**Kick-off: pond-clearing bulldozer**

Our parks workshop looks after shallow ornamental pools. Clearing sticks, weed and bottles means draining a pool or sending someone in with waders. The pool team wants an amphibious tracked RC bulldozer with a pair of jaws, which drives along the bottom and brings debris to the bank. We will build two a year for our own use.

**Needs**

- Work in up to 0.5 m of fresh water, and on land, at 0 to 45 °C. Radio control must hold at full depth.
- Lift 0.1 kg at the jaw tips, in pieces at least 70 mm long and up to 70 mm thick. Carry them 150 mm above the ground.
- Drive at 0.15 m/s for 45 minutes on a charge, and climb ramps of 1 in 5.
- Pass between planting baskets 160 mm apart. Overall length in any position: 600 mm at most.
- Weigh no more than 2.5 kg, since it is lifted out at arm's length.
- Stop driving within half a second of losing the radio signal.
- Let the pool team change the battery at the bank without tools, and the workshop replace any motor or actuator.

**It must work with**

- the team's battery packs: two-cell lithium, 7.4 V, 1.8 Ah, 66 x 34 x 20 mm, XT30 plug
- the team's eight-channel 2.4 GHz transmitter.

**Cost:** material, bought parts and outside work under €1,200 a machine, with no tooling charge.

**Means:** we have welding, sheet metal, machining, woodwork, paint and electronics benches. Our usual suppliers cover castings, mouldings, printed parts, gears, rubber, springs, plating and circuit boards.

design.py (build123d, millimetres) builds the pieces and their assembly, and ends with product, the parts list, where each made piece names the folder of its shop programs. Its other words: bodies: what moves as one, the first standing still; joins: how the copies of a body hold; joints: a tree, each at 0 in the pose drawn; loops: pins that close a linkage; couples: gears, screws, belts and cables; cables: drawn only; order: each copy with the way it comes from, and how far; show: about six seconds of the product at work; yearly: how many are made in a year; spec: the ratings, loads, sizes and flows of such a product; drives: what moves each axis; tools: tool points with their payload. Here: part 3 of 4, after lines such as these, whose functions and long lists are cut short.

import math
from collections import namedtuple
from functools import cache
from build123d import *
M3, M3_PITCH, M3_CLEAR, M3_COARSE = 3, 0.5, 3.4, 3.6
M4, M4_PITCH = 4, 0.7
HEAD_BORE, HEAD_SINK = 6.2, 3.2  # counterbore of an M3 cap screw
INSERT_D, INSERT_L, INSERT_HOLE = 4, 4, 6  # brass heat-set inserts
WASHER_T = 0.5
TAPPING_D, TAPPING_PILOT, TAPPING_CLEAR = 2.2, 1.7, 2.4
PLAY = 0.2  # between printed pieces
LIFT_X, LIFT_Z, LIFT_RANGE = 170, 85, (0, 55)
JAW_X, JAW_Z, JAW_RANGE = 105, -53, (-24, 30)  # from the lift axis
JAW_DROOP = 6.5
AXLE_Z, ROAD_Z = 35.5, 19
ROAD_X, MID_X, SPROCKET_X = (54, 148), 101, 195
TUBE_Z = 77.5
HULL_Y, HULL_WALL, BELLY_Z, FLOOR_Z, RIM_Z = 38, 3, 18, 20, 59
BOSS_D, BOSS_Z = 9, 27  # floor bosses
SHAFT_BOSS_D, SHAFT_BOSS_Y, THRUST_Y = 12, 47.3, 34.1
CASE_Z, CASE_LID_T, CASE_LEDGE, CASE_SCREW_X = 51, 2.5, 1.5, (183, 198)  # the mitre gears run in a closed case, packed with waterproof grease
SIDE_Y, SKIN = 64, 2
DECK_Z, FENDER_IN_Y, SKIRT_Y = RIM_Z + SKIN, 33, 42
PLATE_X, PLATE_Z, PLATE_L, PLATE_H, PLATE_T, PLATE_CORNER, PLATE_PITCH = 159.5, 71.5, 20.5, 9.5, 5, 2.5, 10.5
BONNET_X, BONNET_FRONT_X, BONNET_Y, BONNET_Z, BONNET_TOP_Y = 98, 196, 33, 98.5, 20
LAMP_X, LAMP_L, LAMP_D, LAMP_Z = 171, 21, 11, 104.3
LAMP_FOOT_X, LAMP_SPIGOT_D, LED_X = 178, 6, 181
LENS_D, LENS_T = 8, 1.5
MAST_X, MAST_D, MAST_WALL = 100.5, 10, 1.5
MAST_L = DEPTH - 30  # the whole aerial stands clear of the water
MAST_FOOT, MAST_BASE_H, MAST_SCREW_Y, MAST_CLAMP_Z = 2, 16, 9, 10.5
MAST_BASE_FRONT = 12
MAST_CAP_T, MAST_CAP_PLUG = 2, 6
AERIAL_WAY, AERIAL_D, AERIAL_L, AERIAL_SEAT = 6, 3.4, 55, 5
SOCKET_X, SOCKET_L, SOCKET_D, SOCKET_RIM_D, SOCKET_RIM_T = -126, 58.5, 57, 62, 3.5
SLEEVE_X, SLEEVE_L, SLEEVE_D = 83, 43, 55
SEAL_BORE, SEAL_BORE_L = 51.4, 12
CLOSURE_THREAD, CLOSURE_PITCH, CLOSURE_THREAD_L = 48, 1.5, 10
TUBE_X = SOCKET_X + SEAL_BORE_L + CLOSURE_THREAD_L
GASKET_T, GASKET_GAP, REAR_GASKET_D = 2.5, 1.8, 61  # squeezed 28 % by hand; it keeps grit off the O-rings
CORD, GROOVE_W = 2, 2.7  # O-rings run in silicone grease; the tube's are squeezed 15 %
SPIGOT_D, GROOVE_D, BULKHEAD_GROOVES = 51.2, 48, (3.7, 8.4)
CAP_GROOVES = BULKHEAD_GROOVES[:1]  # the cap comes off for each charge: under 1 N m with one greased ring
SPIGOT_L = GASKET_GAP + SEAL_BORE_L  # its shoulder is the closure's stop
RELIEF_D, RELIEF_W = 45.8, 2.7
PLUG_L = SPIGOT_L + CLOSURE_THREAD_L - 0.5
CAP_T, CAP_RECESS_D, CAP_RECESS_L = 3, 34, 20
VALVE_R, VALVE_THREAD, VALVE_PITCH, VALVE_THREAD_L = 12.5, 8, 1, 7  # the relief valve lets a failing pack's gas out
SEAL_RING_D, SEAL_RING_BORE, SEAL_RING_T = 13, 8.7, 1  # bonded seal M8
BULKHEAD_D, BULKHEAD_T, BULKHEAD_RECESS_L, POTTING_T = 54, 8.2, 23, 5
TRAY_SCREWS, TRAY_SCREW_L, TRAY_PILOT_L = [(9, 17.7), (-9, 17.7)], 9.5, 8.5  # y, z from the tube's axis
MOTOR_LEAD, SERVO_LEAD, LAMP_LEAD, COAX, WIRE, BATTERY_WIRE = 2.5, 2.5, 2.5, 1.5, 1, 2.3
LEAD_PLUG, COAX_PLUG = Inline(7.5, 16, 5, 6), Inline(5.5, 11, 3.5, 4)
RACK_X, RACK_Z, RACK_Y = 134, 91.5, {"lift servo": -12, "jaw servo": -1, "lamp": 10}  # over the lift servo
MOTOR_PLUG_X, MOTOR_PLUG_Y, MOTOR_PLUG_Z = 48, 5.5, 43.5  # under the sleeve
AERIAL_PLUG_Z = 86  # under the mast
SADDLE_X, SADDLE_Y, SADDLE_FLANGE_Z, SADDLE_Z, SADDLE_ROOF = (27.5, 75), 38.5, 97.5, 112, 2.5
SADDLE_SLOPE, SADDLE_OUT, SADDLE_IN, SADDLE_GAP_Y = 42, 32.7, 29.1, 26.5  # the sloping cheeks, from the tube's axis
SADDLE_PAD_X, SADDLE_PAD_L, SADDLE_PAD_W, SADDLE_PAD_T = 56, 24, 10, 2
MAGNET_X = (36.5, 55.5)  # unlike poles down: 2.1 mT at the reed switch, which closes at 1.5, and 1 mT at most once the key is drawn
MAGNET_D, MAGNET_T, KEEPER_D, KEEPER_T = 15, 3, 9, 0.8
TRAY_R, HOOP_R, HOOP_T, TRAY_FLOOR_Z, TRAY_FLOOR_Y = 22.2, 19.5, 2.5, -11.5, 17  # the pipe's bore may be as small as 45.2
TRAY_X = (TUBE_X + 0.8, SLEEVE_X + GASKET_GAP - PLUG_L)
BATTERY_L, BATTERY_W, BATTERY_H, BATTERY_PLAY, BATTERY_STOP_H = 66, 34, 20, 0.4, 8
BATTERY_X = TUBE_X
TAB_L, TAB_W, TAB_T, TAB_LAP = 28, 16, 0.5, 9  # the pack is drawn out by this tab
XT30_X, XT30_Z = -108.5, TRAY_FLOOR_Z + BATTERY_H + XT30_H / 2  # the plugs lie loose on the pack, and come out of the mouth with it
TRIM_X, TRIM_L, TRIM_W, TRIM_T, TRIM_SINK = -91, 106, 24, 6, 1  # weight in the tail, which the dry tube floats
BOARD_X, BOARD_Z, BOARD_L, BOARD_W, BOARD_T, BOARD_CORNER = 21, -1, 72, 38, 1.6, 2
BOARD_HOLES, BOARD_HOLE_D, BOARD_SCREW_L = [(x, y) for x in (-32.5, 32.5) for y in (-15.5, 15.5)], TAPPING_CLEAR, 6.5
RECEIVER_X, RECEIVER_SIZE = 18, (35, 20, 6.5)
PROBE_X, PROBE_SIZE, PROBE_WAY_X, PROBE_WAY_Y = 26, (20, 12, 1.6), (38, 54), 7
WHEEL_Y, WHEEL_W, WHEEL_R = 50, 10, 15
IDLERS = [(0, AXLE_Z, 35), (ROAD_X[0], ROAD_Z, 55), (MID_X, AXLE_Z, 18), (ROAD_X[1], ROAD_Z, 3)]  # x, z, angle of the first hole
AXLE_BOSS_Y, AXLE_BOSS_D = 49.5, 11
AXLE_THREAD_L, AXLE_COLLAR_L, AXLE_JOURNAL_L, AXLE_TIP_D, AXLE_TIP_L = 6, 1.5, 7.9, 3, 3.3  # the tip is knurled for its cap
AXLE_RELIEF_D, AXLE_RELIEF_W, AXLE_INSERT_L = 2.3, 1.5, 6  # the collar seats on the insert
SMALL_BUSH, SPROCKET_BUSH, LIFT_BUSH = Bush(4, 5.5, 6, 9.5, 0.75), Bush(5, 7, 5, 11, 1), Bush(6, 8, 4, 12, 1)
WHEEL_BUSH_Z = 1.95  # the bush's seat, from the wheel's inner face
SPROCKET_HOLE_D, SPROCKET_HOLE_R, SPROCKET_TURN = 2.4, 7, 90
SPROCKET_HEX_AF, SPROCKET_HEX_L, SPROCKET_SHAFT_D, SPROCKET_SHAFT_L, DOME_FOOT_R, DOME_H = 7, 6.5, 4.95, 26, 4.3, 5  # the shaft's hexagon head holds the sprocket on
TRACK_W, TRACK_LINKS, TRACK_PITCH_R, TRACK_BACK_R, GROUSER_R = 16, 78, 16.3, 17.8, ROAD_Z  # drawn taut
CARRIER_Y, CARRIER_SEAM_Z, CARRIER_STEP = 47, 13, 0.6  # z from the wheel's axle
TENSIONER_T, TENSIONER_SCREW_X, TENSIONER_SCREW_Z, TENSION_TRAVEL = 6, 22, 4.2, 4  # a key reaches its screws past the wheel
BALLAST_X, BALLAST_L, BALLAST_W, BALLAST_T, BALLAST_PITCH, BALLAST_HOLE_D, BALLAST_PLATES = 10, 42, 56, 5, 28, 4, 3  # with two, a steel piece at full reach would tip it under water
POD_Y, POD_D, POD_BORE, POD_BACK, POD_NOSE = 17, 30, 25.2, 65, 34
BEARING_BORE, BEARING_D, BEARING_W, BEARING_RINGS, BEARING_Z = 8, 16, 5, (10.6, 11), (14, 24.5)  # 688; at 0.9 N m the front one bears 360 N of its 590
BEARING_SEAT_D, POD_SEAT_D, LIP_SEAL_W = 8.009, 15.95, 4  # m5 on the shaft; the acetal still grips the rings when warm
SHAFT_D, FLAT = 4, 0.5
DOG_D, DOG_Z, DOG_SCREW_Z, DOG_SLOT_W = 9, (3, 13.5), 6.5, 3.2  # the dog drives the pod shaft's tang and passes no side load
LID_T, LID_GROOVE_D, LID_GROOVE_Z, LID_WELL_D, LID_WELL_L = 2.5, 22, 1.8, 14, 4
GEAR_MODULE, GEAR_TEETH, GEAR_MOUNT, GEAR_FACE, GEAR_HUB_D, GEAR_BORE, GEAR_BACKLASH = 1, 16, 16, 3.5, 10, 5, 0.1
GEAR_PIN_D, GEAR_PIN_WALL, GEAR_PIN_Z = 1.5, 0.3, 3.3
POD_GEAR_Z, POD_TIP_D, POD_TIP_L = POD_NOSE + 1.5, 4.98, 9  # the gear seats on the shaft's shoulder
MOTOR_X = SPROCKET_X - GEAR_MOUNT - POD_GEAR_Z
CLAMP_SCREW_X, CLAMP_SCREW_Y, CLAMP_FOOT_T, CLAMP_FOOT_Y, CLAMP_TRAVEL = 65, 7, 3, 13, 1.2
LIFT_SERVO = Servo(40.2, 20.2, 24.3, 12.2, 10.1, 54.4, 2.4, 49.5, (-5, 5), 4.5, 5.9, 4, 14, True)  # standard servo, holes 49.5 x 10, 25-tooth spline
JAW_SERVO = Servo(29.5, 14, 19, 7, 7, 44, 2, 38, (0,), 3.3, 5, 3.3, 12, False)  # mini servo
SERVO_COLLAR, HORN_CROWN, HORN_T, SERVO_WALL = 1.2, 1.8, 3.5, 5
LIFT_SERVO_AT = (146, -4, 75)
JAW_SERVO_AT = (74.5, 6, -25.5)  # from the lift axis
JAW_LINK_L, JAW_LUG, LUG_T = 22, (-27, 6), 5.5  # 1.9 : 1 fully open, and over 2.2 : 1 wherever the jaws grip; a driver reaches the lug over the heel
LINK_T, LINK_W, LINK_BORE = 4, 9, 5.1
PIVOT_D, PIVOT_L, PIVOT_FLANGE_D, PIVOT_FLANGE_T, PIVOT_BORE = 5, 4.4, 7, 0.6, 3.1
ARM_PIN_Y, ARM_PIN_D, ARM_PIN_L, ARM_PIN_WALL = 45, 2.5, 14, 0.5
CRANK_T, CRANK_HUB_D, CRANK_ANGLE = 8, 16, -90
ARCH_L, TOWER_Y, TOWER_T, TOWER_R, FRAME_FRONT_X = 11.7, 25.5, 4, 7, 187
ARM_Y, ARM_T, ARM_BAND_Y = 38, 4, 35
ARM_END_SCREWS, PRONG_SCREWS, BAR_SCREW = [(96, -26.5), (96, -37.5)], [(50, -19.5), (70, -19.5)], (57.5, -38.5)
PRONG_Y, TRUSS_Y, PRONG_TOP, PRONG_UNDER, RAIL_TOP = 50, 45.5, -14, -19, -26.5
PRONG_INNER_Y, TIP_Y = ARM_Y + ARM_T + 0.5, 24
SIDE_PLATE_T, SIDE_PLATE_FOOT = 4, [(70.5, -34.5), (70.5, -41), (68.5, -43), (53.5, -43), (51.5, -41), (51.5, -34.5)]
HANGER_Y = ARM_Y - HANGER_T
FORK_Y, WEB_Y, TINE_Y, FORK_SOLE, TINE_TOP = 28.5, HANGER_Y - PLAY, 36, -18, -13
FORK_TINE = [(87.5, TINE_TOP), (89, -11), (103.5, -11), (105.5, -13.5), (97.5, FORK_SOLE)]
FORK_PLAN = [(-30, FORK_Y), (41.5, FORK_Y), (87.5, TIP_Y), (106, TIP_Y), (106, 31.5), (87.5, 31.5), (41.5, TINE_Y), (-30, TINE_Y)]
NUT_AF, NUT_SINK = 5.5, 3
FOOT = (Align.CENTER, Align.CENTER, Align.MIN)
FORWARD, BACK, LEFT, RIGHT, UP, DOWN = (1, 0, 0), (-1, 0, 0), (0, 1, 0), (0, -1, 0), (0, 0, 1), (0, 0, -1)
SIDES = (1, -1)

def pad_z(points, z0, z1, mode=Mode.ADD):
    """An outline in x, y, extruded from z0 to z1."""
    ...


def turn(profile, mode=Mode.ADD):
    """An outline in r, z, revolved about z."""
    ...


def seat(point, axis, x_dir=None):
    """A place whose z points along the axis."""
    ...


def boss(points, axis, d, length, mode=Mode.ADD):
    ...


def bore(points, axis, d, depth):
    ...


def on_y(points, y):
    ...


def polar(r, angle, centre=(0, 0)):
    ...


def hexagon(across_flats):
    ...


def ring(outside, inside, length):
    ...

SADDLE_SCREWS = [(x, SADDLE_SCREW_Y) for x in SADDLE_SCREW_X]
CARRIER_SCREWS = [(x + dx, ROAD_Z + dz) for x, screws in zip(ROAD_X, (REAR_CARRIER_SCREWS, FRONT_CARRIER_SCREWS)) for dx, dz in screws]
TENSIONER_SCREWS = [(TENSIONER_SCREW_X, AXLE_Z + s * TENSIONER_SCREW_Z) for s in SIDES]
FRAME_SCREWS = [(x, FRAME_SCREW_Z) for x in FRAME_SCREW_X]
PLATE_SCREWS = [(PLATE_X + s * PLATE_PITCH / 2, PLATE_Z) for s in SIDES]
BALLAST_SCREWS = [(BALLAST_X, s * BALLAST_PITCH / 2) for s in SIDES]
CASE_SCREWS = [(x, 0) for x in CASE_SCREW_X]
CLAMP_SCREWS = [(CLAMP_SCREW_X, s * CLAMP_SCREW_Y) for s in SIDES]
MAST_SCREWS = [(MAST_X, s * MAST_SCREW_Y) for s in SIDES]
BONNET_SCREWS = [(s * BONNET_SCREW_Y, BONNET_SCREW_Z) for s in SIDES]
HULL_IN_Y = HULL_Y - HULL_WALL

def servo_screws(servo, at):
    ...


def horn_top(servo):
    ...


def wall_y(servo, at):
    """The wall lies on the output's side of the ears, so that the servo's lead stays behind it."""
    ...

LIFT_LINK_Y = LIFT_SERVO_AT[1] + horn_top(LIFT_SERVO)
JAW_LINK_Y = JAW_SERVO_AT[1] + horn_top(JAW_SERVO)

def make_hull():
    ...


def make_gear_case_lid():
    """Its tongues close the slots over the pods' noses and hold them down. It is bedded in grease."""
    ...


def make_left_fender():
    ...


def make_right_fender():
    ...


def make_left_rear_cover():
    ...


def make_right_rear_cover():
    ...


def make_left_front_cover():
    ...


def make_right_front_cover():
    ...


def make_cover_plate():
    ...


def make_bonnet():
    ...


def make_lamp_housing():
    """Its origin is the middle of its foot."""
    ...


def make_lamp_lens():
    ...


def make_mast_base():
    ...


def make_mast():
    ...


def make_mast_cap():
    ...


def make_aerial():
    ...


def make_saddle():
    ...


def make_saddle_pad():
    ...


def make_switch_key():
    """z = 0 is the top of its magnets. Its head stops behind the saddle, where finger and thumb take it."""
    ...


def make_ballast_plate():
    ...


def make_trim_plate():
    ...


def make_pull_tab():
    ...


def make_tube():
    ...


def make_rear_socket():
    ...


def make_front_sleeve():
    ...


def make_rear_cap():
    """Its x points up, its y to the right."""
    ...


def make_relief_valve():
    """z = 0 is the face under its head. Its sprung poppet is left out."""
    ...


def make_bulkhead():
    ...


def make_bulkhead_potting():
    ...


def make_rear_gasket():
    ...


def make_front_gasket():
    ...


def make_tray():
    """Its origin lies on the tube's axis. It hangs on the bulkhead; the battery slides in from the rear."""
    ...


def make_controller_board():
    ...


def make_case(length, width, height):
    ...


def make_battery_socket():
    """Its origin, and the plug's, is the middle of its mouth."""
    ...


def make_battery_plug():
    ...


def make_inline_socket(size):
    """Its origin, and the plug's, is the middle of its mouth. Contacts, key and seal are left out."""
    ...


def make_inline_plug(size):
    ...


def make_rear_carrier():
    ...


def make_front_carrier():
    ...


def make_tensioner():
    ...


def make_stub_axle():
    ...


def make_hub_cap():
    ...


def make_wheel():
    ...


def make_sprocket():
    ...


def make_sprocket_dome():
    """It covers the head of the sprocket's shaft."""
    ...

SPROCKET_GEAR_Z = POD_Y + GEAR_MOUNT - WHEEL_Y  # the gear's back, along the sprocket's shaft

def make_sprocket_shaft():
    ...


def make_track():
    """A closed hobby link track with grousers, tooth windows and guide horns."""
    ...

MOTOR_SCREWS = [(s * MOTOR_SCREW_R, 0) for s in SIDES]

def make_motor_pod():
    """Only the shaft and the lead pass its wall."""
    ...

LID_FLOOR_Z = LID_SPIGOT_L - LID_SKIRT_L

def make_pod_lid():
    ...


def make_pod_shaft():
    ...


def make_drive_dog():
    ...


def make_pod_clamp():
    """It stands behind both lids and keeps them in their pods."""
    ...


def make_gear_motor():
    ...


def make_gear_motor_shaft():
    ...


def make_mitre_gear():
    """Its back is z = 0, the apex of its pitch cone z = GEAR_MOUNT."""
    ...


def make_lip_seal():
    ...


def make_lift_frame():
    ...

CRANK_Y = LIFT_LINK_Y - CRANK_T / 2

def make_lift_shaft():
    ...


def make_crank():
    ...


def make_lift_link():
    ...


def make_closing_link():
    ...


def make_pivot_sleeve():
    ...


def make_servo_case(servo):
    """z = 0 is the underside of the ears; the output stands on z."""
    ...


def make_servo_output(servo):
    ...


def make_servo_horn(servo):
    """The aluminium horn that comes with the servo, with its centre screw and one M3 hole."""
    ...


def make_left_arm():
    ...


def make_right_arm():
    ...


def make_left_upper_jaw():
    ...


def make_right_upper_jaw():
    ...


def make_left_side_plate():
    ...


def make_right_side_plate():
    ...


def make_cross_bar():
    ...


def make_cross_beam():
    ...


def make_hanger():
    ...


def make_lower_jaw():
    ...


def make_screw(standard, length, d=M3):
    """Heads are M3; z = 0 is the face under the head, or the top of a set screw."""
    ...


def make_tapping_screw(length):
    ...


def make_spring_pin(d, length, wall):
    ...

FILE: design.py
def make_locknut():
    with BuildPart() as nut:
        pad_z(hexagon(NUT_AF), 0, 2.4)
        turn([(0, 2.4), (2.6, 2.4), (2.6, 3.4), (2.2, 4), (0, 4)])
        bore([(0, 0, 0)], UP, M3, 4)
    return nut.part


def make_washer():
    return ring(7, 3.2, WASHER_T)


def make_insert(length):
    with BuildPart() as insert:
        boss([(0, 0, 0)], DOWN, INSERT_D, length)
        bore([(0, 0, 0)], DOWN, M3, length)
    return insert.part


def make_bush(bush):
    """z = 0 is the underside of the flange."""
    end = bush.flange_t - bush.length
    with BuildPart() as part:
        turn([(bush.bore / 2, end), (bush.outside / 2 - 0.3, end), (bush.outside / 2, end + 0.5), (bush.outside / 2, 0), (bush.flange / 2, 0), (bush.flange / 2, bush.flange_t), (bush.bore / 2, bush.flange_t)])
    return part.part


def make_o_ring(inside, cord):
    with BuildPart() as o_ring:
        Torus((inside + cord) / 2, cord / 2)
    return o_ring.part


def make_magnet():
    with BuildPart() as magnet:
        Cylinder(MAGNET_D / 2, MAGNET_T, align=FOOT)
        chamfer(magnet.edges().filter_by(GeomType.CIRCLE), 0.15)
    return magnet.part


def make_led():
    with BuildPart() as led:
        Cylinder(2.9, 1, align=FOOT)
        Cylinder(2.5, 6.1, align=FOOT)
        with Locations((0, 0, 6.1)):
            Sphere(2.5)
        with Locations(*[(0, s * 1.27, -2) for s in SIDES]):
            Box(0.5, 0.5, 4)
    return led.part


# ---- Places of the copies: left before right
def both(points, y):
    """Places on both sides, their z pointing outward."""
    return [seat((x, s * y, z), (0, s, 0)) for s in SIDES for x, z in points]


def upright(points, z):
    return [seat((x, y, z), UP) for x, y in points]


def along(places, z, turned=0):
    return [place * Location((0, 0, z), (0, 0, turned)) for place in places]


def radial(places, r, z):
    """Set screws that point at the axis, their tops at the radius r."""
    return [place * seat((r, 0, z), FORWARD) for place in places]


def pointing(at, y, angle):
    """A place whose z points left and whose x rises by the angle."""
    cos, sin = polar(1, angle)
    return seat((at[0], y, at[1]), LEFT, (cos, 0, sin))


def heading(a, b):
    return math.degrees(math.atan2(b[1] - a[1], b[0] - a[0]))


def on_arm(points):
    return [(LIFT_X + x, LIFT_Z + z) for x, z in points]


def handed(x, z):
    return [Location((x, 0, z), (0, 0, angle)) for angle in (0, 180)]


ARM_AT = Location((LIFT_X, 0, LIFT_Z))
LIFT_PIVOT, JAW_PIVOT, JAW_SERVO_PIVOT = on_arm([(0, 0), (JAW_X, JAW_Z), JAW_SERVO_AT[::2]])
LIFT_SERVO_PIVOT = LIFT_SERVO_AT[::2]
JAW_AT = Location((JAW_PIVOT[0], 0, JAW_PIVOT[1]), (0, JAW_DROOP, 0))

TINE_TIP = (JAW_AT * Pos(FORK_TINE[2][0], -(TIP_Y + FORK_PLAN[4][1]) / 2, FORK_TINE[2][1])).position

LIFT_HORN_PIN, CRANK_PIN = [polar(LIFT_SERVO.horn, CRANK_ANGLE, pivot) for pivot in (LIFT_SERVO_PIVOT, LIFT_PIVOT)]


def lug_pin(jaw):
    return polar(math.hypot(*JAW_LUG), heading((0, 0), JAW_LUG) - JAW_DROOP + jaw, JAW_PIVOT)


def jaw_horn_angle(jaw):
    reach = math.dist(JAW_SERVO_PIVOT, lug_pin(jaw))
    return heading(JAW_SERVO_PIVOT, lug_pin(jaw)) + math.degrees(math.acos((JAW_SERVO.horn**2 + reach**2 - JAW_LINK_L**2) / (2 * JAW_SERVO.horn * reach)))


LUG_PIN, JAW_HORN_ANGLE = lug_pin(0), jaw_horn_angle(0)
JAW_HORN_PIN = polar(JAW_SERVO.horn, JAW_HORN_ANGLE, JAW_SERVO_PIVOT)
LINK_PIVOTS = [pointing(pin, y, 0) for pin, y in ((LIFT_HORN_PIN, LIFT_LINK_Y), (JAW_HORN_PIN, JAW_LINK_Y), (CRANK_PIN, LIFT_LINK_Y), (LUG_PIN, JAW_LINK_Y))]
JAW_PIVOTS = [JAW_AT * place for place in both([(0, 0)], WEB_Y)]
PIVOT_H = PIVOT_L + PIVOT_FLANGE_T
LIFT_SERVO_EARS = [seat(at, RIGHT) for at in on_y(servo_screws(LIFT_SERVO, LIFT_SERVO_AT), wall_y(LIFT_SERVO, LIFT_SERVO_AT)[0])]
JAW_SERVO_EARS = [seat(at, RIGHT) for at in on_y(on_arm(servo_screws(JAW_SERVO, JAW_SERVO_AT)), wall_y(JAW_SERVO, JAW_SERVO_AT)[0])]

AXLES = both([(x, z) for x, z, _ in IDLERS], AXLE_BOSS_Y)
WHEELS = [seat((x, s * WHEEL_Y, z), (0, s, 0)) * Rot(0, 0, -s * angle) for s in SIDES for x, z, angle in IDLERS]
SPROCKETS = [seat((SPROCKET_X, s * WHEEL_Y, AXLE_Z), (0, s, 0)) * Rot(0, 0, -s * SPROCKET_TURN) for s in SIDES]
SPROCKET_BUSHES = both([(SPROCKET_X, AXLE_Z)], SHAFT_BOSS_Y) + [place * Rot(180, 0, 0) for place in both([(SPROCKET_X, AXLE_Z)], THRUST_Y)]
PODS = [seat((MOTOR_X, s * POD_Y, AXLE_Z), FORWARD) for s in SIDES]
POD_SHAFTS = along(PODS, 0, 180 / GEAR_TEETH)
GEARS = along(POD_SHAFTS, POD_GEAR_Z) + [place * Rot(180, 0, 0) for place in along(SPROCKETS, SPROCKET_GEAR_Z)]
GEAR_PINS = radial(GEARS, 0, GEAR_PIN_Z)
POD_BEARINGS = [pod * Pos(0, 0, z) for pod in PODS for z in BEARING_Z]
TENSIONER_SEATS = both(TENSIONER_SCREWS, HULL_Y + TENSIONER_T)
LIDS = along(PODS, -POD_BACK)

MOUTHS = [seat((SOCKET_X, 0, TUBE_Z), FORWARD), seat((SLEEVE_X, 0, TUBE_Z), BACK)]
CLOSURES = along(MOUTHS, -GASKET_GAP)
TUBE_O_RINGS = [plug * Pos(0, 0, z + GROOVE_W / 2) for plug, grooves in zip(CLOSURES, (CAP_GROOVES, BULKHEAD_GROOVES)) for z in grooves]
VALVE_SEAT = CLOSURES[0] * seat((0, -VALVE_R, -CAP_T), DOWN)
LEAD_PLUGS = {**{f"{hand} motor": seat((MOTOR_PLUG_X, s * MOTOR_PLUG_Y, MOTOR_PLUG_Z), BACK) for hand, s in zip(("left", "right"), SIDES)},
              **{name: seat((RACK_X, y, RACK_Z), FORWARD) for name, y in RACK_Y.items()}}
AERIAL_PLUG = Location((MAST_X, 0, AERIAL_PLUG_Z))
BOARD_AT = Location((BOARD_X, 0, TUBE_Z + BOARD_Z))
BATTERY_AT = Location((BATTERY_X + BATTERY_L / 2, 0, TUBE_Z + TRAY_FLOOR_Z))
XT30_AT = Location((XT30_X, 0, TUBE_Z + XT30_Z))
KEY_AT = Location((0, 0, SADDLE_Z - SADDLE_ROOF))
MAST_AT = Location((MAST_X, 0, BONNET_Z))
AERIAL_Z = BONNET_Z + MAST_FOOT + MAST_L - MAST_CAP_PLUG + AERIAL_SEAT - AERIAL_L
MAST_CLAMP = MAST_AT * seat((MAST_BASE_FRONT, 0, MAST_CLAMP_Z), FORWARD)
SADDLE_SEATS = [(x, s * y) for s in SIDES for x, y in SADDLE_SCREWS]
BONNET_SEATS = [seat((BONNET_FRONT_X, y, z), FORWARD) for y, z in BONNET_SCREWS]
PAD_SEATS = [Location((SADDLE_PAD_X, 0, TUBE_Z), (s * (SADDLE_SLOPE - 90), 0, 0)) * Pos(0, 0, SADDLE_IN - SADDLE_PAD_T) for s in SIDES]

COVER_INSERTS, PRONG_INSERTS = both(PLATE_SCREWS, SIDE_Y - SKIN), both(on_arm(PRONG_SCREWS), ARM_Y + ARM_T)

INSERT_SEATS = {
    "Hull-1": upright(SADDLE_SEATS, RIM_Z) + upright(BALLAST_SCREWS + CLAMP_SCREWS, BOSS_Z) + upright(CASE_SCREWS, CASE_Z) + both(CARRIER_SCREWS + TENSIONER_SCREWS, HULL_Y),
    "Lift frame-1": both(FRAME_SCREWS, HULL_IN_Y - PLAY) + upright(MAST_SCREWS, BONNET_Z - SKIN) + along(BONNET_SEATS, -SKIN) + LIFT_SERVO_EARS,
    "Left fender-1": COVER_INSERTS[:2], "Right fender-1": COVER_INSERTS[2:],
    "Mast base-1": [MAST_CLAMP],
    "Left arm-1": PRONG_INSERTS[:2], "Right arm-1": PRONG_INSERTS[2:],
    "Cross beam-1": both(on_arm(ARM_END_SCREWS), HANGER_Y) + JAW_SERVO_EARS,
    "Cross bar-1": both(on_arm([BAR_SCREW]), TRUSS_Y),
    "Lower jaw-1": LINK_PIVOTS[3:],
}
INSERTS = [(host, place) for host, places in INSERT_SEATS.items() for place in places]
AXLE_HOSTS = ["Tensioner-1", "Rear carrier-1", "Left fender-1", "Front carrier-1", "Tensioner-2", "Rear carrier-2", "Right fender-1", "Front carrier-2"]

SCREWS = {  # standard, length, places
    "Ballast screw": ("ISO4762", 20, upright(BALLAST_SCREWS, BOSS_Z + BALLAST_PLATES * BALLAST_T)),
    "Clamp screw": ("ISO7380", 8, upright(CLAMP_SCREWS, BOSS_Z + CLAMP_FOOT_T)),
    "Gear case screw": ("ISO7380", 8, upright(CASE_SCREWS, CASE_Z + CASE_LID_T)),
    "Motor screw, thread lock": ("ISO4762", 4, [pod * Pos(x, y, 0) for pod in PODS for x, y in MOTOR_SCREWS]),
    "Dog set screw, thread lock": ("ISO4026", 3, radial(POD_SHAFTS, SHAFT_D / 2 - FLAT + 3, DOG_SCREW_Z)),
    "Frame screw": ("ISO7380", 12, both(FRAME_SCREWS, SKIRT_Y)),
    "Carrier screw": ("ISO4762", 10, both(CARRIER_SCREWS, CARRIER_Y - HEAD_SINK)),
    "Tensioner screw": ("ISO4762", 10, along(TENSIONER_SEATS, WASHER_T)),
    "Lift servo screw": ("ISO7380", 8, along(LIFT_SERVO_EARS, LIFT_SERVO.ear_t + WASHER_T)),
    "Jaw servo screw": ("ISO7380", 6, along(JAW_SERVO_EARS, JAW_SERVO.ear_t)),
    "Horn pivot screw, thread lock": ("ISO7380", 8, along(LINK_PIVOTS[:2], PIVOT_H)),
    "Link pivot screw, thread lock": ("ISO7380", 10, along(LINK_PIVOTS[2:], PIVOT_H)),
    "Jaw pivot screw": ("ISO4762", 12, along(JAW_PIVOTS, PIVOT_H)),
    "Crank set screw, thread lock": ("ISO4026", 5, upright([(LIFT_X, CRANK_Y)], LIFT_Z + LIFT_BUSH.bore / 2 - FLAT + 5)),
    "Arm screw": ("ISO4762", 12, both(on_arm(ARM_END_SCREWS), ARM_Y + ARM_T)),
    "Prong screw": ("ISO4762", 16, both(on_arm(PRONG_SCREWS), PRONG_Y + SIDE_PLATE_T)),
    "Bar screw": ("ISO4762", 10, both(on_arm([BAR_SCREW]), PRONG_Y + SIDE_PLATE_T - HEAD_SINK)),
    "Saddle screw": ("ISO4762", 45, upright(SADDLE_SEATS, SADDLE_FLANGE_Z)),
    "Bonnet screw": ("ISO7380", 6, BONNET_SEATS),
    "Mast base screw": ("ISO7045", 22, upright(MAST_SCREWS, BONNET_Z + MAST_BASE_H)),
    "Mast clamp screw": ("ISO7045", 8, along([MAST_CLAMP], MAST_D / 2 + 8 - MAST_BASE_FRONT)),
    "Cover screw": ("ISO7045", 12, both(PLATE_SCREWS, SIDE_Y + PLATE_T + WASHER_T)),
}
SCREW_D = {name: M3 for name in SCREWS} | {"Crank set screw, thread lock": M4}


def screws(name):
    standard, length, places = SCREWS[name]
    return spread(places, make_screw(standard, length, SCREW_D[name]))


def spread(places, piece):
    return [place * piece for place in places]


if __name__ == "__main__":
    assembly = Compound(children=[
        Location() * make_hull(),  # Hull-1
        Location() * make_gear_case_lid(),  # Gear case lid-1
        Location() * make_left_fender(),  # Left fender-1
        Location() * make_right_fender(),  # Right fender-1
        Location() * make_left_rear_cover(),  # Left rear cover-1
        Location() * make_right_rear_cover(),  # Right rear cover-1
        Location() * make_left_front_cover(),  # Left front cover-1
        Location() * make_right_front_cover(),  # Right front cover-1
        *spread(both([(PLATE_X, PLATE_Z)], SIDE_Y), make_cover_plate()),  # Cover plate
        Location() * make_bonnet(),  # Bonnet-1
        Location((LAMP_FOOT_X, 0, BONNET_Z)) * make_lamp_housing(),  # Lamp housing-1
        seat((LED_X, 0, LAMP_Z), FORWARD) * make_led(),  # Headlamp LED-1
        seat((LAMP_X + LAMP_L - LENS_T, 0, LAMP_Z), FORWARD) * make_lamp_lens(),  # Lamp lens-1
        MAST_AT * make_mast_base(),  # Mast base-1
        MAST_AT * Pos(0, 0, MAST_FOOT) * make_mast(),  # Mast-1
        MAST_AT * Pos(0, 0, MAST_FOOT + MAST_L) * make_mast_cap(),  # Mast cap-1
        Location((MAST_X, 0, AERIAL_Z)) * make_aerial(),  # Aerial-1
        AERIAL_PLUG * make_inline_socket(COAX_PLUG),  # Aerial socket-1
        AERIAL_PLUG * make_inline_plug(COAX_PLUG),  # Aerial plug-1
        *spread(LEAD_PLUGS.values(), make_inline_socket(LEAD_PLUG)),  # Lead socket
        *spread(LEAD_PLUGS.values(), make_inline_plug(LEAD_PLUG)),  # Lead plug
        Location() * make_saddle(),  # Saddle-1
        *spread(PAD_SEATS, make_saddle_pad()),  # Saddle pad
        KEY_AT * make_switch_key(),  # Switch key-1
        *spread([KEY_AT * Pos(x, 0, -MAGNET_T) for x in MAGNET_X], make_magnet()),  # Key magnet
        *spread([KEY_AT * Pos(x, 0, 0) for x in MAGNET_X], ring(KEEPER_D, 4.3, KEEPER_T)),  # Magnet keeper
        *spread([Location((BALLAST_X, 0, BOSS_Z + k * BALLAST_T)) for k in range(BALLAST_PLATES)], make_ballast_plate()),  # Ballast plate
        seat((TUBE_X, 0, TUBE_Z), FORWARD) * make_tube(),  # Tube-1
        MOUTHS[0] * make_rear_socket(),  # Rear socket-1
        MOUTHS[1] * make_front_sleeve(),  # Front sleeve-1
        CLOSURES[0] * make_rear_cap(),  # Rear cap-1
        VALVE_SEAT * ring(SEAL_RING_D, SEAL_RING_BORE, SEAL_RING_T),  # Bonded seal-1
        VALVE_SEAT * Pos(0, 0, SEAL_RING_T) * make_relief_valve(),  # Relief valve-1
        CLOSURES[1] * make_bulkhead(),  # Bulkhead-1
        CLOSURES[0] * Pos(0, 0, (GASKET_GAP - GASKET_T) / 2) * make_rear_gasket(),  # Rear gasket-1
        CLOSURES[1] * Pos(0, 0, (GASKET_GAP - GASKET_T) / 2) * make_front_gasket(),  # Front gasket-1
        *spread(TUBE_O_RINGS, make_o_ring(GROOVE_D, CORD)),  # Tube O-ring
        CLOSURES[1] * Pos(0, 0, PLUG_L - BULKHEAD_RECESS_L) * make_bulkhead_potting(),  # Bulkhead potting-1
        Location((0, 0, TUBE_Z)) * make_tray(),  # Tray-1
        BATTERY_AT * make_case(BATTERY_L, BATTERY_W, BATTERY_H),  # Battery-1
        BATTERY_AT * Pos(TAB_LAP - (BATTERY_L + TAB_L) / 2, 0, -TAB_T) * make_pull_tab(),  # Pull tab-1
        XT30_AT * make_battery_socket(),  # Battery socket-1
        XT30_AT * make_battery_plug(),  # Battery plug-1
        Location((TRIM_X + TRIM_L / 2, 0, TUBE_Z + TRAY_FLOOR_Z - SKIN + TRIM_SINK - TRIM_T)) * make_trim_plate(),  # Trim plate-1
        *spread([seat((TRAY_X[1] - HOOP_T, y, TUBE_Z + z), BACK) for y, z in TRAY_SCREWS], make_tapping_screw(TRAY_SCREW_L)),  # Tray screw
        BOARD_AT * make_controller_board(),  # Controller board-1
        *spread([BOARD_AT * Pos(x, y, BOARD_T) for x, y in BOARD_HOLES], make_tapping_screw(BOARD_SCREW_L)),  # Board screw
        Location((RECEIVER_X, 0, TUBE_Z + TRAY_FLOOR_Z)) * make_case(*RECEIVER_SIZE),  # Receiver-1
        Location((PROBE_X, 0, TUBE_Z + TRAY_FLOOR_Z - SKIN - PROBE_SIZE[2])) * make_case(*PROBE_SIZE),  # Leak probe-1
        *spread([Location((0, 0, AXLE_Z), (angle, 0, 0)) for angle in (0, 180)], make_tensioner()),  # Tensioner
        *spread(TENSIONER_SEATS, make_washer()),  # Tensioner washer
        *spread(handed(ROAD_X[0], ROAD_Z), make_rear_carrier()),  # Rear carrier
        *spread(handed(ROAD_X[1], ROAD_Z), make_front_carrier()),  # Front carrier
        *spread(AXLES, make_stub_axle()),  # Stub axle
        *spread(WHEELS, make_wheel()),  # Wheel
        *spread([wheel * seat((0, 0, WHEEL_BUSH_Z), DOWN) for wheel in WHEELS], make_bush(SMALL_BUSH)),  # Wheel bush
        *spread(along(AXLES, AXLE_COLLAR_L + AXLE_JOURNAL_L), make_hub_cap()),  # Hub cap
        *spread(SPROCKETS, make_sprocket()),  # Sprocket
        *spread(SPROCKETS, make_sprocket_shaft()),  # Sprocket shaft
        *spread(along(SPROCKETS, SPROCKET_HEX_L), make_sprocket_dome()),  # Sprocket dome
        *spread(SPROCKET_BUSHES, make_bush(SPROCKET_BUSH)),  # Sprocket bush
        *spread([seat((0, s * (WHEEL_Y + WHEEL_W / 2), 0), RIGHT) for s in SIDES], make_track()),  # Track
        *spread(PODS, make_motor_pod()),  # Motor pod
        *spread(LIDS, make_pod_lid()),  # Pod lid
        *spread(along(LIDS, LID_GROOVE_Z + GROOVE_W / 2), make_o_ring(LID_GROOVE_D, CORD)),  # Pod O-ring
        *spread(along(LIDS, LID_FLOOR_Z - LID_WELL_L), ring(LID_WELL_D, MOTOR_LEAD, LID_WELL_L)),  # Pod potting
        *spread(PODS, make_gear_motor()),  # Gear motor
        *spread(POD_SHAFTS, make_gear_motor_shaft()),  # Gear motor shaft
        *spread(POD_SHAFTS, make_drive_dog()),  # Drive dog
        *spread(POD_SHAFTS, make_pod_shaft()),  # Pod shaft
        *spread(POD_BEARINGS, ring(BEARING_D, BEARING_RINGS[1], BEARING_W)),  # Bearing outer ring
        *spread(POD_BEARINGS, ring(BEARING_RINGS[0], BEARING_BORE, BEARING_W)),  # Bearing inner ring
        *spread(along(PODS, POD_NOSE - LIP_SEAL_W), make_lip_seal()),  # Lip seal
        *spread(GEARS, make_mitre_gear()),  # Mitre gear
        *spread(GEAR_PINS, make_spring_pin(GEAR_PIN_D, GEAR_HUB_D, GEAR_PIN_WALL)),  # Gear pin
        Location() * make_pod_clamp(),  # Pod clamp-1
        Location() * make_lift_frame(),  # Lift frame-1
        *spread(both([LIFT_PIVOT], TOWER_Y + TOWER_T), make_bush(LIFT_BUSH)),  # Lift bush
        pointing(LIFT_PIVOT, 0, -CRANK_ANGLE) * make_lift_shaft(),  # Lift shaft-1
        pointing(LIFT_PIVOT, LIFT_LINK_Y - CRANK_T, CRANK_ANGLE) * make_crank(),  # Crank-1
        pointing(LIFT_SERVO_PIVOT, LIFT_SERVO_AT[1], 0) * make_servo_case(LIFT_SERVO),  # Lift servo-1
        pointing(LIFT_SERVO_PIVOT, LIFT_SERVO_AT[1], CRANK_ANGLE) * make_servo_output(LIFT_SERVO),  # Lift servo output-1
        pointing(LIFT_SERVO_PIVOT, LIFT_SERVO_AT[1], CRANK_ANGLE) * make_servo_horn(LIFT_SERVO),  # Lift horn-1
        pointing(LIFT_HORN_PIN, LIFT_LINK_Y + PLAY, heading(LIFT_HORN_PIN, CRANK_PIN)) * make_lift_link(),  # Lift link-1
        ARM_AT * make_left_arm(),  # Left arm-1
        ARM_AT * make_right_arm(),  # Right arm-1
        *spread([Location((LIFT_X, s * ARM_PIN_Y, LIFT_Z)) for s in SIDES], make_spring_pin(ARM_PIN_D, ARM_PIN_L, ARM_PIN_WALL)),  # Arm pin
        ARM_AT * make_left_upper_jaw(),  # Left upper jaw-1
        ARM_AT * make_right_upper_jaw(),  # Right upper jaw-1
        ARM_AT * make_left_side_plate(),  # Left side plate-1
        ARM_AT * make_right_side_plate(),  # Right side plate-1
        ARM_AT * make_cross_bar(),  # Cross bar-1
        ARM_AT * make_cross_beam(),  # Cross beam-1
        *spread([seat((JAW_PIVOT[0], y, JAW_PIVOT[1]), RIGHT) for y in (ARM_Y, -HANGER_Y)], make_hanger()),  # Hanger
        pointing(JAW_SERVO_PIVOT, JAW_SERVO_AT[1], 0) * make_servo_case(JAW_SERVO),  # Mini servo-1
        pointing(JAW_SERVO_PIVOT, JAW_SERVO_AT[1], JAW_HORN_ANGLE) * make_servo_output(JAW_SERVO),  # Mini servo output-1
        pointing(JAW_SERVO_PIVOT, JAW_SERVO_AT[1], JAW_HORN_ANGLE) * make_servo_horn(JAW_SERVO),  # Mini servo horn-1
        pointing(JAW_HORN_PIN, JAW_LINK_Y + PLAY, heading(JAW_HORN_PIN, LUG_PIN)) * make_closing_link(),  # Closing link-1
        JAW_AT * make_lower_jaw(),  # Lower jaw-1
        *spread(LINK_PIVOTS + JAW_PIVOTS, make_pivot_sleeve()),  # Pivot sleeve
        *spread([pivot * seat((0, 0, FORK_Y + NUT_SINK - WEB_Y), DOWN) for pivot in JAW_PIVOTS], make_locknut()),  # Locknut
        *spread(along(LIFT_SERVO_EARS, LIFT_SERVO.ear_t) + both(PLATE_SCREWS, SIDE_Y + PLATE_T), make_washer()),  # Washer
        *spread([place for _, place in INSERTS], make_insert(INSERT_L)),  # Insert
        *spread(AXLES, make_insert(AXLE_INSERT_L)),  # Axle insert
        *screws("Ballast screw"),  # Ballast screw
        *screws("Clamp screw"),  # Clamp screw
        *screws("Gear case screw"),  # Gear case screw
        *screws("Motor screw, thread lock"),  # Motor screw, thread lock
        *screws("Dog set screw, thread lock"),  # Dog set screw, thread lock
        *screws("Frame screw"),  # Frame screw
        *screws("Carrier screw"),  # Carrier screw
        *screws("Tensioner screw"),  # Tensioner screw
        *screws("Lift servo screw"),  # Lift servo screw
        *screws("Jaw servo screw"),  # Jaw servo screw
        *screws("Horn pivot screw, thread lock"),  # Horn pivot screw, thread lock
        *screws("Link pivot screw, thread lock"),  # Link pivot screw, thread lock
        *screws("Jaw pivot screw"),  # Jaw pivot screw
        *screws("Crank set screw, thread lock"),  # Crank set screw, thread lock
        *screws("Arm screw"),  # Arm screw
        *screws("Prong screw"),  # Prong screw
        *screws("Bar screw"),  # Bar screw
        *screws("Saddle screw"),  # Saddle screw
        *screws("Bonnet screw"),  # Bonnet screw
        *screws("Mast base screw"),  # Mast base screw
        *screws("Mast clamp screw"),  # Mast clamp screw
        *screws("Cover screw"),  # Cover screw
    ])


# ---- Pieces
PAINT, YELLOW, BLACK, GREY, WHITE = "#f2c21a paint", "#f2c21a plastic", "black plastic", "#3c3e42 plastic", "white plastic"
STAINLESS, ACETAL, ALUMINIUM = "stainless steel 303", "acetal (POM)", "aluminium 6061-T6"


def made(material, finish, *names, **more):
    return {name: {"folder": name.lower().replace(" ", "_"), "material": material, "finish": finish, **more} for name in names}


def thread(d, pitch, start, end, male=False):
    return {"male": male, "d": d, "pitch": pitch, "from": list(start), "to": list(end)}


def bought(title, material, finish, grams, *threads):
    return {"bought": title, "material": material, "finish": finish, "grams": grams, **({"threads": list(threads)} if threads else {})}


def horn_thread(servo):
    return thread(M3, M3_PITCH, (servo.horn, 0, horn_top(servo)), (servo.horn, 0, horn_top(servo) - HORN_T))


PLUG_THREAD = thread(CLOSURE_THREAD, CLOSURE_PITCH, (0, 0, PLUG_L), (0, 0, SPIGOT_L + RELIEF_W), male=True)
GEAR_MOTOR = "gear motor 25 mm, 7.4 V, 100:1, 90 rpm, 0.33 N m, stall 1 N m at 2.4 A, with suppression capacitors"
BIG_SERVO = "waterproof servo IP67 with potentiometer, standard size, 7.4 V, 0.96 N m, stall 3 N m at 3.1 A"
MINI_SERVO = "waterproof servo IP67 with potentiometer, mini size, 7.4 V, 0.27 N m, stall 0.8 N m at 1.5 A, with overload protection that cuts back to 30 % after 2 s"
LEAD_PLUG_NAME = f"sealed inline connector IP68, keyed, 3 pins, 5 A, moulded on thin-wall PUR leads of 0.2 mm2 (AWG 24), {SERVO_LEAD} mm across"
COAX_PLUG_NAME = "sealed coaxial connector IP68, 50 ohm, on 1.5 mm leads"

PIECES = {
    **made("PA12", PAINT, "Left fender", "Right fender", "Left rear cover", "Right rear cover", "Left front cover", "Right front cover", "Bonnet", "Lamp housing",
           "Left arm", "Right arm", "Left upper jaw", "Right upper jaw", "Left side plate", "Right side plate", "Cross beam", "Lower jaw"),
    # yellow, black and grey PA12 is sintered white and dyed
    **made("PA12", YELLOW, "Wheel", "Sprocket", "Sprocket dome"),
    **made("PA12", BLACK, "Hull", "Gear case lid", "Lift frame", "Pod clamp", "Tensioner", "Saddle", "Switch key", "Mast base", "Cross bar"),
    **made("PA12", GREY, "Rear carrier", "Front carrier"),
    **made("PA12", WHITE, "Mast cap", "Tray"),
    **made("PVC", PAINT, "Tube"),
    **made("PVC", WHITE, "Mast"),
    **made("PVC", BLACK, "Pod lid"),
    **made("PVC", BLACK, "Rear socket", "Front sleeve", threads=[thread(CLOSURE_THREAD, CLOSURE_PITCH, (0, 0, SEAL_BORE_L), (0, 0, SEAL_BORE_L + CLOSURE_THREAD_L))]),
    **made("PVC", BLACK, "Rear cap", threads=[PLUG_THREAD, thread(VALVE_THREAD, VALVE_PITCH, (0, -VALVE_R, -CAP_T), (0, -VALVE_R, PLUG_L - CAP_RECESS_L))]),
    **made("PVC", BLACK, "Bulkhead", threads=[PLUG_THREAD]),
    **made(ACETAL, BLACK, "Motor pod", "Lift link", "Closing link", "Hanger"),
    **made(ACETAL, YELLOW, "Hub cap"),
    **made(STAINLESS, "stainless steel", "Stub axle", "Sprocket shaft", "Pod shaft", "Drive dog", "Lift shaft", "Pivot sleeve"),  # cold-drawn bright bar
    **made("stainless steel 304", "stainless steel", "Ballast plate", "Trim plate"),
    **made(ALUMINIUM, "aluminium", "Cover plate", "Crank"),
    **made("acrylic", "clear", "Lamp lens"),
    **made("PET", WHITE, "Pull tab"),
    **made("foam", "light grey rubber", "Rear gasket", "Front gasket"),  # closed-cell EPDM sponge
    **made("rubber EPDM", "black rubber", "Saddle pad"),
    **made("FR4", "green", "Controller board"),
    "Track": bought(f"hobby track chain, {TRACK_W} wide, {TRACK_LINKS} snap links of 6.4", ACETAL, BLACK, 26),
    "Gear motor": bought(GEAR_MOTOR, "steel", "zinc steel", 92, *[thread(M3, M3_PITCH, (x, y, 0), (x, y, -5)) for x, y in MOTOR_SCREWS]),
    "Gear motor shaft": bought(GEAR_MOTOR, "steel", "steel", 2),
    "Mitre gear": bought(f"mitre gear, module {GEAR_MODULE}, {GEAR_TEETH} teeth, bore {GEAR_BORE}, pin hole {GEAR_PIN_D}, stainless, hardened to 50 HRC", "stainless steel 420", "stainless steel", 6),
    "Lift servo": bought(BIG_SERVO, "aluminium", BLACK, 56),
    "Lift servo output": bought(BIG_SERVO, "steel", "steel", 3),
    # each horn is one piece with its centre screw here
    "Lift horn": bought(BIG_SERVO, "aluminium", "black anodised aluminium", 2, horn_thread(LIFT_SERVO)),
    "Mini servo": bought(MINI_SERVO, "aluminium", BLACK, 30),
    "Mini servo output": bought(MINI_SERVO, "steel", "steel", 2),
    "Mini servo horn": bought(MINI_SERVO, "aluminium", "black anodised aluminium", 1.3, horn_thread(JAW_SERVO)),
    # bushes, lip seals and spring pins are sold oversize and are drawn as fitted
    "Wheel bush": bought("flanged plain bush 4 x 5.5 x 6, flange 9.5, plastic", ACETAL, GREY, 0.15),
    "Sprocket bush": bought("flanged plain bush 5 x 7 x 5, flange 11, plastic", ACETAL, GREY, 0.2),
    "Lift bush": bought("flanged plain bush 6 x 8 x 4, flange 12, plastic", ACETAL, GREY, 0.22),
    "Bearing outer ring": {"bought": "BEARING 688"},
    "Bearing inner ring": {"bought": "BEARING 688"},
    "Lip seal": bought("rotary shaft seal 8 x 16 x 4, NBR, stainless spring", "rubber NBR", "black rubber", 1),
    "Tube O-ring": {"bought": f"ORING {GROOVE_D}x{CORD}"},
    "Pod O-ring": {"bought": f"ORING {LID_GROOVE_D}x{CORD}"},
    "Bonded seal": bought(f"bonded seal M8, {SEAL_RING_BORE} x {SEAL_RING_D} x {SEAL_RING_T}, stainless ring, nitrile lip", "stainless steel 304", "stainless steel", 0.5),
    "Relief valve": bought("pressure relief valve M8 x 1, IP68, opens outward at 0.5 bar", "aluminium", "black anodised aluminium", 3,
                           thread(VALVE_THREAD, VALVE_PITCH, (0, 0, 0), (0, 0, -VALVE_THREAD_L), male=True)),
    "Gear pin": bought(f"slotted spring pin ISO 8752 {GEAR_PIN_D} x {GEAR_HUB_D}, stainless", "stainless spring steel 301", "stainless steel", 0.1),
    "Arm pin": bought(f"slotted spring pin ISO 8752 {ARM_PIN_D} x {ARM_PIN_L}, stainless", "stainless spring steel 301", "stainless steel", 0.3),
    "Bulkhead potting": bought("potting epoxy", "epoxy", BLACK, 5),
    "Pod potting": bought("potting epoxy", "epoxy", BLACK, 0.7),
    "Battery": bought("lithium polymer pack 2S, 7.4 V, 1.8 Ah, with protection board, thermistor and XT30 plug", "plastic", "blue plastic", 92),
    "Battery socket": bought("XT30 connector, 15 A, socket on a lead to the board", "PA6", YELLOW, 1),
    "Battery plug": bought("XT30 connector, 15 A, plug on the battery's lead", "PA6", YELLOW, 1),
    **{name: bought(LEAD_PLUG_NAME, "PVC", BLACK, 1.2) for name in ("Lead socket", "Lead plug")},
    **{name: bought(COAX_PLUG_NAME, "PVC", BLACK, 0.7) for name in ("Aerial socket", "Aerial plug")},
    "Receiver": bought("RC receiver 2.4 GHz, 5 V, serial output, coaxial aerial socket", "plastic", BLACK, 7),
    "Aerial": bought("sleeve dipole aerial 2.4 GHz on a coaxial lead", "brass", BLACK, 2),
    "Leak probe": bought("leak sensor, two electrodes under a sponge", "plastic", "blue plastic", 0.5),
    "Headlamp LED": {"bought": "LED 5"},
    "Key magnet": {"bought": f"MAGNET {MAGNET_D}x{MAGNET_T}"},  # epoxy-coated
    "Magnet keeper": {"bought": "ISO7089 M4", "material": "stainless steel 430"},
    "Board screw": {"bought": f"TAPPING {TAPPING_D}x{BOARD_SCREW_L}"},
    "Tray screw": {"bought": f"TAPPING {TAPPING_D}x{TRAY_SCREW_L}"},
    "Insert": {"bought": f"INSERT M3x{INSERT_L}"},
    "Axle insert": {"bought": f"INSERT M3x{AXLE_INSERT_L}"},
    "Locknut": {"bought": "ISO10511 M3", "material": "stainless steel 304", "finish": "stainless steel"},
    "Washer": {"bought": "ISO7089 M3", "material": "stainless steel 304", "finish": "stainless steel"},
    "Tensioner washer": {"bought": "ISO7089 M3", "material": "stainless steel 304", "finish": "blackened steel"},
    **{name: {"bought": f"{standard} M{SCREW_D[name]}x{length}", "material": "stainless steel 304", "finish": "blackened steel" if name == "Tensioner screw" else "stainless steel"}
       for name, (standard, length, _) in SCREWS.items()},
}


# ---- Bodies and joints
def some(name, *numbers):
    return [f"{name}-{k}" for k in numbers]


def first(*names):
    return [f"{name}-1" for name in names]


def every(name):
    return some(name, *range(1, len(SCREWS[name][2]) + 1))


def inserts_in(*hosts):
    return [f"Insert-{k}" for k, (host, _) in enumerate(INSERTS, 1) if host in hosts]


def hinge(name, on, moves, at, axis, **more):
    return {"name": name, "type": "hinge", "on": on, "moves": moves, "at": list(at), "axis": list(axis), **more}


HANDS = [(1, "left", 1), (2, "right", -1)]  # copy, name, side
IDLER_NAMES = ["rear wheel", "rear road wheel", "middle wheel", "front road wheel"]
IDLER_JOINTS = [(f"{hand} {name}", 4 * (k - 1) + n, k, (x, s * (WHEEL_Y + WHEEL_W / 2), z)) for k, hand, s in HANDS for n, (name, (x, z, _)) in enumerate(zip(IDLER_NAMES, IDLERS), 1)]
ARM_PIECES = first("Left arm", "Right arm", "Cross beam", "Cross bar", "Left upper jaw", "Right upper jaw", "Left side plate", "Right side plate", "Lift shaft", "Crank", "Mini servo")
ARM_SCREWS = [copy for name in ("Crank set screw, thread lock", "Arm screw", "Prong screw", "Bar screw", "Jaw servo screw") for copy in every(name)]
LINK_MID_Y = LIFT_LINK_Y + PLAY + LINK_T / 2, JAW_LINK_Y + PLAY + LINK_T / 2

BODIES = {
    "frame": first("Hull"),
    **{f"{hand} sprocket": [*some("Sprocket", k), *some("Sprocket shaft", k), *some("Sprocket dome", k), *some("Mitre gear", k + 2), *some("Gear pin", k + 2)] for k, hand, _ in HANDS},
    **{f"{hand} motor shaft": [*[f"{name}-{k}" for name in ("Gear motor shaft", "Drive dog", "Dog set screw, thread lock", "Pod shaft", "Mitre gear", "Gear pin")], *some("Bearing inner ring", 2 * k - 1, 2 * k)] for k, hand, _ in HANDS},
    **{name: some("Wheel", n) + some("Wheel bush", n) for name, n, _, _ in IDLER_JOINTS},
    "arm": [*ARM_PIECES, *ARM_SCREWS, *inserts_in(*ARM_PIECES), *some("Arm pin", 1, 2), *some("Hanger", 1, 2), "Pivot sleeve-3", "Link pivot screw, thread lock-1"],
    "lift horn": first("Lift servo output", "Lift horn", "Pivot sleeve", "Horn pivot screw, thread lock"),
    "lift link": first("Lift link"),
    "jaw horn": [*first("Mini servo output", "Mini servo horn"), "Pivot sleeve-2", "Horn pivot screw, thread lock-2"],
    "closing link": first("Closing link"),
    "lower jaw": ["Lower jaw-1", *inserts_in("Lower jaw-1"), *some("Pivot sleeve", 4, 5, 6), "Link pivot screw, thread lock-2", *every("Jaw pivot screw"), *some("Locknut", 1, 2)],
}

JOINTS = [
    *[hinge(f"{hand} sprocket", "frame", f"{hand} sprocket", (SPROCKET_X, s * (WHEEL_Y + WHEEL_W / 2), AXLE_Z), LEFT) for _, hand, s in HANDS],
    *[hinge(f"{hand} motor shaft", "frame", f"{hand} motor shaft", (MOTOR_X + BEARING_Z[1], s * POD_Y, AXLE_Z), FORWARD) for _, hand, s in HANDS],
    *[hinge(name, "frame", name, at, LEFT) for name, _, _, at in IDLER_JOINTS],
    hinge("lift", "frame", "arm", (LIFT_X, 0, LIFT_Z), RIGHT, range=list(LIFT_RANGE)),
    hinge("lift horn", "frame", "lift horn", LIFT_SERVO_AT, RIGHT),
    hinge("lift link", "lift horn", "lift link", *on_y([LIFT_HORN_PIN], LINK_MID_Y[0]), RIGHT),
    hinge("jaw", "arm", "lower jaw", *on_y([JAW_PIVOT], 0), RIGHT, range=list(JAW_RANGE), after={"lift": 12}),  # with the arm down, the floor and not the robot stops the opening tines
    hinge("jaw horn", "arm", "jaw horn", *on_y([JAW_SERVO_PIVOT], JAW_SERVO_AT[1]), RIGHT),
    hinge("closing link", "jaw horn", "closing link", *on_y([JAW_HORN_PIN], LINK_MID_Y[1]), RIGHT),
]

ALL_INSERTS = [*[(f"Insert-{k}", *each) for k, each in enumerate(INSERTS, 1)], *[(f"Axle insert-{k}", *each) for k, each in enumerate(zip(AXLE_HOSTS, AXLES), 1)]]  # copy, host, place

JOINS = [
    *[[insert, host, "press"] for insert, host, _ in ALL_INSERTS],  # knurled, and melted in with a hot tip
    *[[f"Wheel bush-{n}", f"Wheel-{n}", "press"] for _, n, _, _ in IDLER_JOINTS],
    *[[f"Hub cap-{n}", f"Stub axle-{n}", "press"] for _, n, _, _ in IDLER_JOINTS],
    *[[bush, "Hull-1", "press"] for bush in some("Sprocket bush", 1, 2, 3, 4)],
    *[[bush, "Lift frame-1", "press"] for bush in some("Lift bush", 1, 2)],
    *[[f"Bearing outer ring-{n}", f"Motor pod-{k}", "press"] for k in (1, 2) for n in (2 * k - 1, 2 * k)],
    *[[f"Bearing inner ring-{n}", f"Pod shaft-{k}", "press"] for k in (1, 2) for n in (2 * k - 1, 2 * k)],
    *[[f"Lip seal-{k}", f"Motor pod-{k}", "press"] for k in (1, 2)],
    *[[f"Sprocket dome-{k}", f"Sprocket-{k}", "glue"] for k in (1, 2)],
    *[[f"Arm pin-{k}", host, "press"] for k, hand, _ in HANDS for host in first("Lift shaft", f"{hand.title()} arm")],
    *[[f"Gear pin-{n}", host, "press"] for k in (1, 2) for n, shaft in ((k, "Pod shaft"), (k + 2, "Sprocket shaft")) for host in (f"{shaft}-{k}", f"Mitre gear-{n}")],
    *[[f"Lead socket-{k}", "Lift frame-1" if name in RACK_Y else "Hull-1", "snap"] for k, name in enumerate(LEAD_PLUGS, 1)],
    *[[f"Pod potting-{k}", f"Pod lid-{k}", "glue"] for k in (1, 2)],
    *[[pad, "Saddle-1", "glue"] for pad in some("Saddle pad", 1, 2)],
    # the tube's sockets are solvent-cemented and the LED is potted
    *[[*first(*pair), "glue"] for pair in (("Rear socket", "Tube"), ("Front sleeve", "Tube"), ("Bulkhead potting", "Bulkhead"), ("Lamp housing", "Bonnet"), ("Headlamp LED", "Lamp housing"),
                                           ("Lamp lens", "Lamp housing"), ("Mast cap", "Mast"), ("Aerial", "Mast cap"), ("Receiver", "Tray"), ("Leak probe", "Tray"), ("Pull tab", "Battery"), ("Trim plate", "Tray"))],
    *[join for k in (1, 2) for join in ([f"Magnet keeper-{k}", "Saddle-1", "glue"], [f"Key magnet-{k}", "Switch key-1", "glue"], [f"Key magnet-{k}", f"Magnet keeper-{k}", "magnet"])],
    # sprung contacts and seals hold the plugs
    *[[*first(f"{name} plug", f"{name} socket"), "press"] for name in ("Battery", "Aerial")],
    *[[f"Lead plug-{k}", f"Lead socket-{k}", "press"] for k, _ in enumerate(LEAD_PLUGS, 1)],
]


# ---- Order of assembly
def put(copies, way=None, travel=None, **more):
    step = {"put": [copies] if isinstance(copies, str) else copies, **more}
    return {**step, "from": list(way), "travel": travel} if way else step


def group(name, *steps):
    return {"group": name, "steps": list(steps)}


def outward(place):
    return [round(c, 4) for c in place.z_axis.direction]


def drive(name, *numbers):
    """Each screw goes in along its own axis."""
    _, length, places = SCREWS[name]
    return [put(f"{name}-{k}", outward(places[k - 1]), length + 4) for k in numbers or range(1, len(places) + 1)]


def with_inserts(host):
    return [put(host), *[put(insert, outward(place), 8) for insert, owner, place in ALL_INSERTS if owner == host]]


def prepared(host, way, travel, *steps, **more):
    """The piece gets its inserts on the bench."""
    name = host.lower().replace("-", " ")
    return [group(name, *with_inserts(host), *steps), put(f"@{name}", way, travel, **more)]


def pivot_steps(sleeve, screw, k, way=LEFT):
    return [put(f"Pivot sleeve-{sleeve}", way, 8), *drive(screw, k)]


def pin_gear(k):
    return put(f"Gear pin-{k}", outward(GEAR_PINS[k - 1]), 14)


def plug_steps(*names):
    """The device's plug is pushed into the tail's socket, and the pair is clipped in."""
    numbers = [(name, list(LEAD_PLUGS).index(name) + 1) for name in names]
    return [step for name, k in numbers for step in (group(f"{name} plugs", put(f"Lead socket-{k}"), put(f"Lead plug-{k}", outward(LEAD_PLUGS[name]), 10)), put(f"@{name} plugs", UP, 30))]


def sprocket_steps(k, hand, s):
    out, inward = (0, s, 0), (0, -s, 0)
    return [put(f"Sprocket bush-{k}", out, 10), put(f"Sprocket bush-{k + 2}", inward, 10),
            group(f"{hand} sprocket", put(f"Sprocket-{k}"), put(f"Sprocket shaft-{k}", out, 40), put(f"Sprocket dome-{k}", out, 6)), put(f"@{hand} sprocket", out, 30),
            put(f"Mitre gear-{k + 2}", path=[[0, -s * 12, 0], [0, 0, 40]]), pin_gear(k + 2)]


def pod_steps(k, hand, s):
    """Bearings, shaft and seal go in from the nose, each backed by a tube. The motor then slides in by hand, and is turned until its screw heads and its dog drop in."""
    rear, front = [put([f"Bearing outer ring-{n}", f"Bearing inner ring-{n}"], FORWARD, 25) for n in (2 * k - 1, 2 * k)]
    return [group(f"{hand} motor", put([f"Gear motor-{k}", f"Gear motor shaft-{k}"]), *drive("Motor screw, thread lock", 2 * k - 1, 2 * k), put(f"Drive dog-{k}", FORWARD, 12), *drive("Dog set screw, thread lock", k)),
            group(f"{hand} lid", put(f"Pod lid-{k}"), put(f"Pod potting-{k}", in_place="poured"), put(f"Pod O-ring-{k}", FORWARD, 14)),
            group(f"{hand} pod", put(f"Motor pod-{k}"), rear, put(f"Pod shaft-{k}", FORWARD, 28), front, put(f"Lip seal-{k}", FORWARD, 20), put(f"Mitre gear-{k}", FORWARD, 14), pin_gear(k),
                  put(f"@{hand} motor", BACK, 85), put(f"@{hand} lid", BACK, 16)),
            put(f"@{hand} pod", path=[[-3.5, 0, 0], [0, 0, 45]])]


def running_gear_steps(k, hand, s):
    out, steps = (0, s, 0), []
    steps += [*prepared(f"{hand.title()} fender-1", None, None, path=[[0, 0, 10], [0, s * 45, 0]]), *drive("Frame screw", 2 * k - 1, 2 * k)]
    steps += [*prepared(f"Rear carrier-{k}", out, 30), *prepared(f"Front carrier-{k}", out, 30), *drive("Carrier screw", *range(3 * k - 2, 3 * k + 1))]
    steps += [*prepared(f"Tensioner-{k}", out, 30), put(some("Tensioner washer", 2 * k - 1, 2 * k), out, 5), *drive("Tensioner screw", 2 * k - 1, 2 * k)]
    wheels = range(4 * k - 3, 4 * k + 1)
    steps.append(put(some("Stub axle", *wheels), out, 25))  # screwed in by their collars, with thread lock
    for n in wheels:
        steps += [group(f"wheel {n}", put(f"Wheel-{n}"), put(f"Wheel bush-{n}", (0, -s, 0), 10)), put(f"@wheel {n}", out, 20)]
    return [*steps, put(some("Hub cap", *wheels), out, 8), put(f"Track-{k}", in_place="opened")]


def closure_steps(plug, gasket, rings, way):
    return [put(plug), put(gasket, way, 30), *[put(o_ring, way, 25) for o_ring in some("Tube O-ring", *rings)]]


def upper_jaw_steps(k, hand, s):
    out = (0, s, 0)
    steps = [put(f"{hand.title()} upper jaw-1", out, 30), put(f"{hand.title()} side plate-1", out, 30), *drive("Prong screw", 2 * k - 1, 2 * k)]
    return [*steps, *(prepared("Cross bar-1", RIGHT, 100) if hand == "left" else []), *drive("Bar screw", k)]


def front_cover_steps(k, hand, s):
    out = (0, s, 0)
    return [put(f"{hand.title()} front cover-1", out, 35), put(f"Cover plate-{k}", out, 10), put(some("Washer", 2 * k + 3, 2 * k + 4), out, 5), *drive("Cover screw", 2 * k - 1, 2 * k)]


def on_both_sides(steps):
    return [step for hand in HANDS for step in steps(*hand)]


ORDER = [
    *with_inserts("Hull-1"),
    *on_both_sides(sprocket_steps),
    *on_both_sides(pod_steps),
    put("Pod clamp-1", UP, 40), *drive("Clamp screw"),
    put("Gear case lid-1", UP, 20), *drive("Gear case screw"),  # the case is first filled with grease
    *[put(f"Ballast plate-{k + 1}", UP, 40) for k in range(BALLAST_PLATES)], *drive("Ballast screw"),
    group("lift linkage", put("Lift horn-1"), put("Lift link-1", LEFT, 8), *pivot_steps(1, "Horn pivot screw, thread lock", 1), put("Crank-1", RIGHT, 8), *pivot_steps(3, "Link pivot screw, thread lock", 1)),
    *prepared("Lift frame-1", UP, 60, put("Lift bush-1", LEFT, 10), put("Lift bush-2", RIGHT, 10), put(first("Lift servo", "Lift servo output"), RIGHT, 60),
              put(some("Washer", 1, 2, 3, 4), RIGHT, 45), *drive("Lift servo screw"), put("@lift linkage", path=[[0, 3.6, 0], [0, 0, 45]]), put("Lift shaft-1", LEFT, 100), *drive("Crank set screw, thread lock")),
    *on_both_sides(running_gear_steps),
    # the board has its program by now, and the receiver is bound to its transmitter
    group("tray", put("Tray-1"), put("Receiver-1", UP, 30), put("Leak probe-1", DOWN, 10), put("Controller board-1", UP, 30), *[put(screw, UP, 10) for screw in some("Board screw", 1, 2, 3, 4)],
          put("Trim plate-1", DOWN, 15)),
